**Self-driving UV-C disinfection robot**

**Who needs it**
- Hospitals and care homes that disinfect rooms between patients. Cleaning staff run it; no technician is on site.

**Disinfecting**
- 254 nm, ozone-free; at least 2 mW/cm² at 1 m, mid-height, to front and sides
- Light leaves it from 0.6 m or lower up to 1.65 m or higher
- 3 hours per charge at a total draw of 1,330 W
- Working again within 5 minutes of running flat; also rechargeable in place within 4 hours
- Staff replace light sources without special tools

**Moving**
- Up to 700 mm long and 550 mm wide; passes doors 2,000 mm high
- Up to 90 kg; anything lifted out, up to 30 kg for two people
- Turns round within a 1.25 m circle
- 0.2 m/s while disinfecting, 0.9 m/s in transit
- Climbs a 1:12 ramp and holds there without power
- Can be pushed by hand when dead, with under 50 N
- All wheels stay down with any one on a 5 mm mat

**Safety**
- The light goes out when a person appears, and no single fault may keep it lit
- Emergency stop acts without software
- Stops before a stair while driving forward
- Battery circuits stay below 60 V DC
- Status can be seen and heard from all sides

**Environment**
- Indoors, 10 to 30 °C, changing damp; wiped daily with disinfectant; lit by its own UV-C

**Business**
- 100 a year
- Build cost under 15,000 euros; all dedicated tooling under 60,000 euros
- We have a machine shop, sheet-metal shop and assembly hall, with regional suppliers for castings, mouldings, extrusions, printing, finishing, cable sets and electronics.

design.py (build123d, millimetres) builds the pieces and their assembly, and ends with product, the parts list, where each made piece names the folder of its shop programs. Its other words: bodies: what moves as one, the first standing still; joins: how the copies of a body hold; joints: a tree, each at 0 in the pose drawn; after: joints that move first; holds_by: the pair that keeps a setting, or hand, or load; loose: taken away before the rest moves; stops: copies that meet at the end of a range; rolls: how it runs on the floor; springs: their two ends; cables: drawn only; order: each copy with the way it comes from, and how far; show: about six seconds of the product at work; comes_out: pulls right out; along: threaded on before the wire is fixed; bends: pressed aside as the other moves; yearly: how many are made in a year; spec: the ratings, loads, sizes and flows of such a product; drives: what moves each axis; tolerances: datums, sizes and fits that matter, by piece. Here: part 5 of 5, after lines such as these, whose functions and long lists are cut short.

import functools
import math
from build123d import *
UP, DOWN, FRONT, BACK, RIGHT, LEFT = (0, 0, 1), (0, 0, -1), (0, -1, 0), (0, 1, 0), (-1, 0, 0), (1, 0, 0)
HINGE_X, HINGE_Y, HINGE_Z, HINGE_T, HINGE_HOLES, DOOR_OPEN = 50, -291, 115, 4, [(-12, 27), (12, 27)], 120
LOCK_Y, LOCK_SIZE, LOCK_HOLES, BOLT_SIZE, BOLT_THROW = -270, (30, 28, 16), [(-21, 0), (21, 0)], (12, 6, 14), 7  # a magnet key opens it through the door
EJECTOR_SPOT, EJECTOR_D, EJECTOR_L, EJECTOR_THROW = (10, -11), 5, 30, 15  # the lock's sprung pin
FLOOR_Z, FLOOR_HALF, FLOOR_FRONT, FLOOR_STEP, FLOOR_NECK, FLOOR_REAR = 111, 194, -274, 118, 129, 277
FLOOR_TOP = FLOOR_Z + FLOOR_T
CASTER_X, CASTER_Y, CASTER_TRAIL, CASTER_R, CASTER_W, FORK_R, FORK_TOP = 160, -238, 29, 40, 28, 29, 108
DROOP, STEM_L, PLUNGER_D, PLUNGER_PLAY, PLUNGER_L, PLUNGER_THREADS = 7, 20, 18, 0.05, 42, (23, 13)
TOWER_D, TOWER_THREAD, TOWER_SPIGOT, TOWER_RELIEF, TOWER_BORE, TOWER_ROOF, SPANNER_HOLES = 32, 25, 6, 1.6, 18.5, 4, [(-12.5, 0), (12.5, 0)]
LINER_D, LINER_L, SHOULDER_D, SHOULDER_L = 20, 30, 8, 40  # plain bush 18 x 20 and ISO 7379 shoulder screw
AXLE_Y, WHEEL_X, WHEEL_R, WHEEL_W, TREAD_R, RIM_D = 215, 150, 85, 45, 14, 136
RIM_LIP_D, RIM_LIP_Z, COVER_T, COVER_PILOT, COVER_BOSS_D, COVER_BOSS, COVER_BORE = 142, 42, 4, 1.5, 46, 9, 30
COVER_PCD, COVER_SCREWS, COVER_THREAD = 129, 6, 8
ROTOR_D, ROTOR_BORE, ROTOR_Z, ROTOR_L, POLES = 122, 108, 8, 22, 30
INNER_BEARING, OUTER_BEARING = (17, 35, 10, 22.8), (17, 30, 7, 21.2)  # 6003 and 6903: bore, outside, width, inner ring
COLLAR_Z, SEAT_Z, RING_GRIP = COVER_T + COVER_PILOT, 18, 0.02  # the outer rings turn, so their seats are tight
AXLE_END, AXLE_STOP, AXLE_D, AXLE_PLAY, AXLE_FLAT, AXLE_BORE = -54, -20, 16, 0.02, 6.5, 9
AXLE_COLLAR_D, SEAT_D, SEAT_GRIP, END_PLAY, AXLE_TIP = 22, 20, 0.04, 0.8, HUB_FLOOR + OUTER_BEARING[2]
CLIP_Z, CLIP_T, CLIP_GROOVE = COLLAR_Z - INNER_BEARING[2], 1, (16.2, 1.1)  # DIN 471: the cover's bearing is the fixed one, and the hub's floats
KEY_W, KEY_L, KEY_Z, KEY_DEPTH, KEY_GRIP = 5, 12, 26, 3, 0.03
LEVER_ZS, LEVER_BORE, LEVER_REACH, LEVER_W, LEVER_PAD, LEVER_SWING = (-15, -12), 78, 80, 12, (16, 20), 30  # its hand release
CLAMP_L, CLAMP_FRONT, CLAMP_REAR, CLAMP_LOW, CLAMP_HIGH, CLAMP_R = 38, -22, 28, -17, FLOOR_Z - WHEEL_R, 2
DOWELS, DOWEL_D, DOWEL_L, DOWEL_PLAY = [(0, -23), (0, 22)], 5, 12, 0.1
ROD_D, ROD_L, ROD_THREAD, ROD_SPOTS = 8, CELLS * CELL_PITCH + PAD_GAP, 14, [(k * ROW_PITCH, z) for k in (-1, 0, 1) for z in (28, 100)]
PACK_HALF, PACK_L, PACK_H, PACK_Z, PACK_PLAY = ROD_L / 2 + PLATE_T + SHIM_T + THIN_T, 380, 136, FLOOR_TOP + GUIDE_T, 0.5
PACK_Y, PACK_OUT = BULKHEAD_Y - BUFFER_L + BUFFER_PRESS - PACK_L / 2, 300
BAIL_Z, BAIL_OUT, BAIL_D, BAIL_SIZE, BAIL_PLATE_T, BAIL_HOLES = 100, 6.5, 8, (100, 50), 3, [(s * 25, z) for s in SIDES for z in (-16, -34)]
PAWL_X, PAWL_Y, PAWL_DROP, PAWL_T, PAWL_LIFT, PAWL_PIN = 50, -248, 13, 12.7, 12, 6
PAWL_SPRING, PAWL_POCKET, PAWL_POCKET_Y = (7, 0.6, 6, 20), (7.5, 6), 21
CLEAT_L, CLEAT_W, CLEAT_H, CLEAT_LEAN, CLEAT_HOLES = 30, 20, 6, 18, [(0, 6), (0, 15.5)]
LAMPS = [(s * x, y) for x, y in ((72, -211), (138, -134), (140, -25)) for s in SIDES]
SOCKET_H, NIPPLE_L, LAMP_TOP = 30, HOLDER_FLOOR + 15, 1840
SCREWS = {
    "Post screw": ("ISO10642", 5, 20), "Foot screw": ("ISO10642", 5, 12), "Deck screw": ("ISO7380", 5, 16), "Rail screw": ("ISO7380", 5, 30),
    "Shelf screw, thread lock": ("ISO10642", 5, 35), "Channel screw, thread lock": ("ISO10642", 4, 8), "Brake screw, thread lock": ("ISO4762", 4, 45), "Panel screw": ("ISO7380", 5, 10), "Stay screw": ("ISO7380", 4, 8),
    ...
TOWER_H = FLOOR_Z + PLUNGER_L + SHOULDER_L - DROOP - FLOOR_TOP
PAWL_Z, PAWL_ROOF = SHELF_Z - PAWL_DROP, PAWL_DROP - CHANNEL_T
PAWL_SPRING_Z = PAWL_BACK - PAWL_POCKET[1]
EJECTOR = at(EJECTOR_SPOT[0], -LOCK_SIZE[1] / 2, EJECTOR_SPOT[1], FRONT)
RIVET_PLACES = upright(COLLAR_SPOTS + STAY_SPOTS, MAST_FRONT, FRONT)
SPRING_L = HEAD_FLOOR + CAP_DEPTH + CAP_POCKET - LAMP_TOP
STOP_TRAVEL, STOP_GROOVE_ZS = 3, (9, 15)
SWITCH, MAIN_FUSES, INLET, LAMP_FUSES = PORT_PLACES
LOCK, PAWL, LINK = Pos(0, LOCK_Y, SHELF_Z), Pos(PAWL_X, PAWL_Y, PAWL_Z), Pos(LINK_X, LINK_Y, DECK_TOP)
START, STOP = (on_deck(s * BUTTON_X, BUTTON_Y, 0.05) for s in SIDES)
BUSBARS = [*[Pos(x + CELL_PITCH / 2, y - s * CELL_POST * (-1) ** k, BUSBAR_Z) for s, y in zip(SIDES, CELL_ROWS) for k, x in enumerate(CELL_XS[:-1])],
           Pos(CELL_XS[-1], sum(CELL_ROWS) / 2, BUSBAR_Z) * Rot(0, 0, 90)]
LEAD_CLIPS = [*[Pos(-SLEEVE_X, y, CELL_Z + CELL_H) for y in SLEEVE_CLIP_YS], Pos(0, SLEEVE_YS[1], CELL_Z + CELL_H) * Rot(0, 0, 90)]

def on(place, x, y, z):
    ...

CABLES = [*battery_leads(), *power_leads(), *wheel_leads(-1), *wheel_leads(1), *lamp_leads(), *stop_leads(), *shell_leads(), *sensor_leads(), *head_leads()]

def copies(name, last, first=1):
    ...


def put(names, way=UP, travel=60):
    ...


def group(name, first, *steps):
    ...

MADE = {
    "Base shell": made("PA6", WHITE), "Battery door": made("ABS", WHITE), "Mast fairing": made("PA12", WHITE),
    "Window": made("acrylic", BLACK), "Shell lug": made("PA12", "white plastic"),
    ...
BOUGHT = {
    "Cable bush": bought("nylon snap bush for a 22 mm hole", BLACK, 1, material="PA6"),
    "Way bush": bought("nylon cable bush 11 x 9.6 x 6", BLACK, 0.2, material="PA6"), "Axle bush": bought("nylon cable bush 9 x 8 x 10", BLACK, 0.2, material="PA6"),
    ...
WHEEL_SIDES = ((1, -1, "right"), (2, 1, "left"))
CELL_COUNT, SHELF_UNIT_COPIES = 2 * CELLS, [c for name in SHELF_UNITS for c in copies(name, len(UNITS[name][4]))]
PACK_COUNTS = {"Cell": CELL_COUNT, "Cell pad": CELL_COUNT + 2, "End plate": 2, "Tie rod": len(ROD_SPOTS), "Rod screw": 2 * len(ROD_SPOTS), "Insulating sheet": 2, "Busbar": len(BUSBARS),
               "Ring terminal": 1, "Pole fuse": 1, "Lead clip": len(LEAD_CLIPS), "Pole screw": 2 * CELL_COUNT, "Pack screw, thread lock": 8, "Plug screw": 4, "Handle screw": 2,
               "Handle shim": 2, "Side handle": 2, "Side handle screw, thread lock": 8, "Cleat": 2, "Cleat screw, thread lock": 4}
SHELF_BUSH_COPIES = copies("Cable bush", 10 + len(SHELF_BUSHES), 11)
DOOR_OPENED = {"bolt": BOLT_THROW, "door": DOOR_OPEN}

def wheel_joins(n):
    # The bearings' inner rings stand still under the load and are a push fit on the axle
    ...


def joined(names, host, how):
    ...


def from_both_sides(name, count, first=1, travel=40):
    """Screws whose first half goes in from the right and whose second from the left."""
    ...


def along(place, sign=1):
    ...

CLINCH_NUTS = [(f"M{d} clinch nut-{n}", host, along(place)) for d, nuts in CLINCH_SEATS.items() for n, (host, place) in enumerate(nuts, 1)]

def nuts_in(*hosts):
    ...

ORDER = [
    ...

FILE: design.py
    group("cells", "End plate-1", put(copies("Tie rod", len(ROD_SPOTS)), LEFT), put(copies("Rod screw", len(ROD_SPOTS)), RIGHT), put(copies("Cell pad", 2), LEFT, 260),
          *[step for n in range(2, CELL_COUNT + 1, 2) for step in (put(copies("Cell", n, n - 1), LEFT, 260), put(copies("Cell pad", n + 2, n + 1), LEFT, 260))],
          put("End plate-2", LEFT), put(copies("Rod screw", 2 * len(ROD_SPOTS), len(ROD_SPOTS) + 1), LEFT)),
    group("pack lid", "Battery lid-1", put(copies("Cleat", 2)), put(copies("Cleat screw, thread lock", 4), DOWN)),
    group("battery", "Battery tub-1", put("Insulating sheet-1", UP, 150), put("@cells", UP, 150), put(copies("Handle shim", 2), UP, 90),
          *[put([f"Side handle-{n}", f"Side handle bail-{n}"], (s, 0, 0)) for n, s, _ in WHEEL_SIDES],
          *from_both_sides("Side handle screw, thread lock", 8), put([*copies("Busbar", len(BUSBARS)), "Pole fuse-1", "Ring terminal-1"]), put(copies("Pole screw", 2 * CELL_COUNT)),
          put(copies("Lead clip", len(LEAD_CLIPS))), put("Insulating sheet-2"),
          put("@pack front", FRONT), put("@pack back", BACK), *from_both_sides("Pack screw, thread lock", 4), put("@pack lid"), *from_both_sides("Pack screw, thread lock", 4, 5)),
    # The cleats lift the pawl as they pass, and the keeper lifts the bolt
    {**put("@battery", FRONT, 480), "aside": {"Pawl-1": [0, 0, CLEAT_H]}},
    group("door", "Battery door-1", *[put([f"Hinge base-{n}", f"Hinge leaf-{n}"], BACK) for n in (1, 2)], put("Lock keeper-1", BACK)),
    {**put("@door", FRONT), "aside": {"Lock bolt-1": [0, 0, BOLT_THROW]}}, put(copies("Hinge screw", 4), DOWN),
]

product = {
    "name": "Autonomous UV disinfection robot",
    "yearly": 100,
    "pieces": {
        **{name: {"folder": name.lower().replace(" ", "_"), **piece} for name, piece in MADE.items()},
        **{name: {"bought": f"{standard} M{d}x{length}", **({"finish": "blackened steel"} if name in ("Collar screw", "Head screw", "Cover screw, thread lock", "Pan end screw") else {})}
           for name, (standard, d, length) in SCREWS.items()},
        **BOUGHT,
    },
    "bodies": {
        "frame": ["Floor plate-1"],
        **{f"{side} wheel": [f"{name}-{n}" for name in ("Wheel hub", "Hub cover", "Tyre", "Motor rotor", "Encoder ring", "Cover bearing outer ring", "Hub bearing outer ring", "Brake disc")]
           + copies("Cover screw, thread lock", COVER_SCREWS * n, COVER_SCREWS * (n - 1) + 1) for n, _, side in WHEEL_SIDES},
        **{f"{side} strut": [f"{name}-{n}" for name in ("Caster plunger", "Caster stem", "Stop screw, thread lock")] for n, _, side in WHEEL_SIDES},
        **{f"{side} fork": [f"Caster fork-{n}"] for n, _, side in WHEEL_SIDES},
        **{f"{side} caster": [f"Caster wheel-{n}"] for n, _, side in WHEEL_SIDES},
        "door": ["Battery door-1", "Lock keeper-1", *copies("Hinge leaf", 2)],
        "battery": [*[f"Battery {name}-1" for name in ("tub", "front", "back", "lid", "manager", "plug", "handle")], *nuts_in("Battery front-1", "Battery back-1"),
                    *[copy for name, count in PACK_COUNTS.items() for copy in copies(name, count)]],
        **{f"{side} bail": [f"Side handle bail-{n}"] for n, _, side in WHEEL_SIDES},
        "pawl": ["Pawl-1"],
        "bolt": ["Lock bolt-1"],
        "ejector": ["Lock ejector-1"],
        **{f"{side} release": [f"Brake lever-{n}"] for n, _, side in WHEEL_SIDES},
        "inlet cap": ["Inlet cap-1"],
        "stop button": ["Emergency stop button-1"],
        "switch knob": ["Switch knob-1"],
    },
    "joins": [
        *wheel_joins(1), *wheel_joins(2),
        # The cable bushes snap in by fingers that aren't drawn
        *joined(copies("Cable bush", 2), "Floor plate-1", "press"), *joined(copies("Cable bush", 7, 3) + copies("Board standoff", 4), "Lamp deck-1", "press"),
        *joined(copies("Cable bush", 9, 8), "Mast-1", "press"), *joined(["Cable bush-10", *copies("Card standoff", 8)], "Head tray-1", "press"), *joined(SHELF_BUSH_COPIES, "Shelf-1", "press"),
        *joined([*copies("Window", 2), *copies("Ultrasonic sensor", 4), *copies("Radar", 2), *copies("Cliff holder", 2), *copies("Shell lug", 2), *copies("Holder seal", 6), "Mast fairing-1", "Shell plug-1"], "Base shell-1", "glue"),
        *[[f"Cliff sensor-{n}", f"Cliff holder-{n}", "glue"] for n in (1, 2)], ["Mast seal-1", "Mast fairing-1", "glue"], ["Pawl pin-1", "Pawl channel-1", "press"],
        *[[nut, host, "press"] for nut, host, _ in CLINCH_NUTS], *joined(copies("Rivet nut", len(RIVET_PLACES)), "Mast-1", "stake"),
        # The inserts are melted in
        *[[f"Lug insert-{n}", f"Shell lug-{n}", "press"] for n in (1, 2)],
        *joined(["Lock keeper-1", *copies("Hinge leaf", 2)], "Battery door-1", "glue"),
        ["Insulating sheet-1", "Battery tub-1", "glue"], *joined(copies("Cell", CELL_COUNT), "Insulating sheet-1", "glue"), *joined(copies("End plate", 2), "Insulating sheet-2", "glue"),
        *joined(copies("Cell pad", 2), "End plate-1", "glue"), *[[f"Cell pad-{n + 2}", f"Cell-{n}", "glue"] for n in range(1, CELL_COUNT + 1)],
        *[[f"Lead clip-{n}", f"Cell-{cell}", "glue"] for n, cell in enumerate((3, 4, 8), 1)],
        *joined(["Light band-1", "Light carrier-1", *copies("Fisheye camera", 4), *copies("Speaker", 2), *copies("Antenna", 2)], "Head shell-1", "glue"), ["LED strip-1", "Light carrier-1", "glue"],
        ["Thermal pad-1", "Head tray-1", "glue"],
        # Silicone on its end coil keeps each spring in its cap while the lamp is out
        *[[f"Lamp spring-{n}", f"Lamp cap-{n}", "glue"] for n in range(1, 7)],
    ],
    "joints": [
        *[joint for n, s, side in WHEEL_SIDES for joint in (
            {"name": f"{side} wheel", "type": "hinge", "on": "frame", "moves": f"{side} wheel", "at": [s * (WHEEL_X + WHEEL_W / 2), AXLE_Y, WHEEL_R], "axis": [1, 0, 0]},
            {"name": f"{side} release", "type": "hinge", "on": "frame", "moves": f"{side} release", "at": [s * (WHEEL_X + LEVER_ZS[0]), AXLE_Y, WHEEL_R], "axis": [-1, 0, 0], "range": [0, LEVER_SWING],
             "holds_by": [f"Brake body-{n}", f"Brake lever-{n}"]},
            {"name": f"{side} droop", "type": "slide", "on": "frame", "moves": f"{side} strut", "at": [s * CASTER_X, CASTER_Y, FLOOR_TOP], "axis": [0, 0, -1], "range": [0, DROOP], "holds_by": "load"},
            {"name": f"{side} swivel", "type": "hinge", "on": f"{side} strut", "moves": f"{side} fork", "at": [s * CASTER_X, CASTER_Y, FORK_TOP], "axis": [0, 0, 1]},
            {"name": f"{side} caster", "type": "hinge", "on": f"{side} fork", "moves": f"{side} caster", "at": [s * CASTER_X, CASTER_Y + CASTER_TRAIL, CASTER_R], "axis": [1, 0, 0]})],
        {"name": "bolt", "type": "slide", "on": "frame", "moves": "bolt", "at": list(LOCK.position), "axis": [0, 0, 1], "range": [0, BOLT_THROW], "holds_by": ["Door lock-1", "Lock bolt-1"]},
        {"name": "door", "type": "hinge", "on": "frame", "moves": "door", "at": [0, HINGE_Y, HINGE_Z], "axis": [1, 0, 0], "range": [0, DOOR_OPEN], "after": {"bolt": BOLT_THROW},
         "holds_by": ["Hinge base-1", "Hinge leaf-1"]},
        {"name": "ejector", "type": "slide", "on": "frame", "moves": "ejector", "at": list((LOCK * EJECTOR).position), "axis": [0, -1, 0], "range": [0, EJECTOR_THROW], "after": DOOR_OPENED,
         "holds_by": ["Door lock-1", "Lock ejector-1"]},
        {"name": "inlet cap", "type": "slide", "on": "frame", "moves": "inlet cap", "at": list(INLET.position), "axis": [0, 1, 0], "range": [0, 20], "loose": True},
        {"name": "pawl", "type": "hinge", "on": "frame", "moves": "pawl", "at": list(PAWL.position), "axis": [1, 0, 0], "range": [0, PAWL_LIFT]},
        # At the end of this range the pawl drops before the second cleat; lifted again, it lets the battery right out
        {"name": "battery", "type": "slide", "on": "frame", "moves": "battery", "at": [0, PACK_Y, PACK_Z], "axis": [0, -1, 0], "range": [0, PACK_OUT], "comes_out": True,
         "after": {**DOOR_OPENED, "pawl": PAWL_LIFT}, "holds_by": ["Pawl-1", "Cleat-1"]},
        *[{"name": f"{side} bail", "type": "hinge", "on": "battery", "moves": f"{side} bail", "at": [s * (PACK_HALF + BAIL_OUT), PACK_Y, PACK_Z + BAIL_Z], "axis": [0, -s, 0], "range": [0, 90],
           "after": {**DOOR_OPENED, "pawl": PAWL_LIFT, "battery": PACK_OUT}, "holds_by": [f"Side handle-{n}", f"Side handle bail-{n}"]} for n, s, side in WHEEL_SIDES],
        {"name": "stop", "type": "slide", "on": "frame", "moves": "stop button", "at": list(STOP.position), "axis": list(along(STOP, -1)), "range": [0, STOP_TRAVEL],
         "holds_by": ["Emergency stop switch-1", "Emergency stop button-1"]},
        {"name": "main switch", "type": "hinge", "on": "frame", "moves": "switch knob", "at": list(SWITCH.position), "axis": [0, 1, 0], "range": [0, 90], "holds_by": ["Main switch-1", "Switch knob-1"]},
    ],
    "stops": [{"joint": "door", "at": DOOR_OPEN, "between": ["Hinge leaf-1", "Hinge base-1"]}, {"joint": "door", "at": 0, "between": ["Lock keeper-1", "Door lock-1"]},
              {"joint": "battery", "at": 0, "between": ["Battery back-1", "Buffer-1"]}, *[{"joint": "pawl", "at": end, "between": ["Pawl-1", "Pawl channel-1"]} for end in (0, PAWL_LIFT)],
              *[{"joint": f"{side} droop", "at": end, "between": pair} for n, _, side in WHEEL_SIDES
                for end, pair in ((0, [f"Caster stem-{n}", "Floor plate-1"]), (DROOP, [f"Stop screw, thread lock-{n}", f"Caster tower-{n}"]))]],
    "bends": [[buffer, "Battery back-1"] for buffer in copies("Buffer", 2)],
    # Direct drive; 1067 mm/s in transit, 200 mm/s while disinfecting
    "drives": [{"joint": f"{side} wheel", "by": [f"Motor stator-{n}", f"Motor rotor-{n}"], "rated": 5, "peak": 13, "speed": 720, "brake": True} for n, _, side in WHEEL_SIDES],
    "rolls": {"along": [0, -1, 0], "wheels": [*[[f"{side} wheel", f"Tyre-{n}"] for n, _, side in WHEEL_SIDES], *[[f"{side} caster", f"Caster wheel-{n}"] for n, _, side in WHEEL_SIDES]]},

    "springs": [{"copy": f"Lamp spring-{n}", "from": ["frame", [x, y, LAMP_TOP]], "to": ["frame", [x, y, LAMP_TOP + SPRING_L]]} for n, (x, y) in enumerate(LAMPS, 1)]
               + [{"copy": f"Caster spring-{n}", "from": [f"{side} strut", [s * CASTER_X, CASTER_Y, FLOOR_Z + PLUNGER_L]], "to": ["frame", [s * CASTER_X, CASTER_Y, FLOOR_TOP + TOWER_H - TOWER_ROOF]]}
                  for n, s, side in WHEEL_SIDES]
               + [{"copy": "Pawl spring-1", "from": ["pawl", list(on(PAWL, 0, PAWL_POCKET_Y, PAWL_SPRING_Z))], "to": ["frame", list(on(PAWL, 0, PAWL_POCKET_Y, PAWL_ROOF))]}],
    # Rails
    #   51.8 V (42 to 58.8), 28 A, 37 A when nearly flat: 14 cells in series > 63 A fuse on the positive pole > sleeved, clipped lead > battery manager with its 50 A fuse
    #     > drawer plug and socket > main switch > main fuse box, 2 x 6 mm2
    #     20 A fuse > contactor 1 > inrush limiter 1 > motor driver, 2 x 2.5 mm2
    #     40 A fuse > contactor 2 > inrush limiter 2 > lamp fuse box, 2 x 6 mm2; there a 15 A fuse for each twin ballast, 2 x 1.5 mm2, 10 A at most
    #     Each contactor breaks both poles, and closes onto its limiter's 4.7 ohm: 12.5 A at most. The negative pole is bonded to the shelf behind the main switch
    #     The manager's fifteen sense wires, each fused at its pole, and its thermistors are drawn as one lead
    #   Charging, 25 A, with the main switch on or off: charge inlet > two contacts of its own in the drawer socket > the manager's charge port with its 30 A fuse, 2 x 4 mm2 and the pilot
    #     The port closes only on the charger's pilot and passes no current outward, so the open inlet is dead. It shares no conductor with the loads
    #   12 V, 10 A: main converter (5 A fuse) > computer 2.5 A, interface board 1.5 A (of it the radars 0.35), and up the mast to camera hub, cameras and modem 1.8 A
    #   24 V, 1.2 A: stop converter (2 A fuse) > safety relay > both contactor coils
    #   5 V, 1 A: the interface board's own converter > ultrasonic sensors, cliff sensors, gyroscope
    # Drivers and inputs
    #   Each wheel motor (6 A, 16 A peak): one channel of the motor driver, by 3 x 0.75 mm2 through the hollow axle. Without supply its windings are open
    #   Each brake (24 V, 0.42 A): that channel's brake output, by 2 x 0.5 mm2. Its springs apply it whenever contactor 1 is open, unless its lever is latched down;
    #     the lever's contact comes back in the same lead, and the driver then refuses to run
    #   Each encoder, with the Hall sensors: the same channel, by a second cable through the axle
    #   Each lamp: one output of a ballast, by a four-core lead to its socket. The lamps burn only while two channels agree, and each of them watches all round:
    #     1. the computer finds nobody in the fisheye and depth pictures or the radars' tracks, and the controller feeds 12 V to the ballasts' enable line through Q4 and Q5;
    #        a broken or grounded line is off
    #     2. relay K1 closes the coil circuit of contactor 2. It holds, with no part played by computer or controller, only while three pulse trains arrive: "clear" from each radar,
    # and the heartbeat of the camera hub's own processor. A line that sticks high or low drops K1 in 0.2 s
    #     The four fisheyes see 200 degrees each, so every direction lies in two of them
    #     The radars measure range, angle and speed. They read the wheels' speeds off the RS-485 bus and take the robot's own motion off each echo, so walls and beds count as still
    #     Contactor 2's second mirror contact and the ballasts' status line go back to the controller, which tries each channel alone before a run
    #   Emergency stop: two normally closed contacts > shell plug > plain tracks of the interface board > safety relay, which drops both contactors, so drives and lamps lose power without software
    #   The charge inlet's interlock contact and the door lock's contact open the same loop. The contactors' mirror contacts come back in their coil cables
    #   Start button: through shell plug and interface board to the safety relay's reset input; the relay's state and K1's contact go in the same cable
    #   Four ultrasonic sensors, two radars, two cliff sensors: through the shell plug to the interface board. Gyroscope: a plug of its own. Fans: Q1 and Q2. Light band: Q3, up the mast
    #   A cliff sensor is high while it sees the floor, 80 ahead of and 60 outside its caster's axis; low, it stops the drives. The robot reverses only over floor that it has seen
    #   Motor driver, battery manager and radars: RS-485 from the interface board, which has a serial line from the computer
    #   Depth cameras: USB to the computer. Fisheye cameras and speakers: camera hub, USB and heartbeat down the mast. Antennas: modem, Ethernet down the mast
    "cables": CABLES,
    "order": ORDER,
    "show": [
        {"light": True, "seconds": 0.8},
        {"move": {"roll": 500}, "seconds": 2.5, "steady": True},
        {"move": {"roll": 400, "right swivel": 180, "left swivel": 180}, "seconds": 0.8},
        {"move": {"roll": 0}, "seconds": 2, "steady": True},
    ],
    "tolerances": {
        "Axle": {"general": "ISO 2768-mK", "features": [*[{"at": [INNER_BEARING[0] / 2, 0, z], "size": "js6", "ra": 0.8} for z in (0, AXLE_TIP - 3)], {"at": [SEAT_D / 2, 0, KEY_Z], "size": "js6", "ra": 0.8},
                                                        {"at": [AXLE_D / 2, 0, AXLE_STOP - 5], "size": "h7"}, {"at": [0, INNER_BEARING[0] / 2 - 0.2, CLIP_Z - CLIP_GROOVE[1]], "place": 0.05}]},
        # The outer rings' seats are N7 on the bearings' sizes, and take retaining compound; rotor seat and pilot centre the motor's air gap
        "Wheel hub": {"general": "ISO 2768-mK", "features": [{"at": [0, 0, AXLE_TIP - 3], "d": OUTER_BEARING[1] - RING_GRIP, "size": [-0.008, 0.013], "ra": 0.8},
                                                             {"at": [ROTOR_D / 2, 0, ROTOR_Z + ROTOR_L / 2], "size": "H7", "position": 0.05}]},
        "Hub cover": {"general": "ISO 2768-mK", "features": [{"at": [0, 0, 0], "d": INNER_BEARING[1] - RING_GRIP, "size": [-0.013, 0.012], "ra": 0.8},
                                                             {"at": [ROTOR_D / 2, 0, COVER_T + 0.5], "size": "h7", "position": 0.05}]},
        "Axle clamp": {"general": "ISO 2768-mK", "features": [{"at": [0, 0, 0], "d": AXLE_D, "size": "H7"}, *[{"at": [x, y, CLAMP_HIGH - 3], "d": DOWEL_D, "size": "H7", "position": 0.05} for x, y in DOWELS]]},
        "Caster tower": {"general": "ISO 2768-mK", "features": [{"at": [LINER_D / 2, 0, LINER_L / 2], "size": "H7"}]},
        "Caster plunger": {"general": "ISO 2768-mK", "features": [{"at": [PLUNGER_D / 2, 0, PLUNGER_L / 2], "size": "h8", "ra": 0.8}]},
    },
    "spec": {"size": [600, 400, 1900], "grams": 73000, "volts": 51.8, "watts": 1330, "run_hours": 3},
}
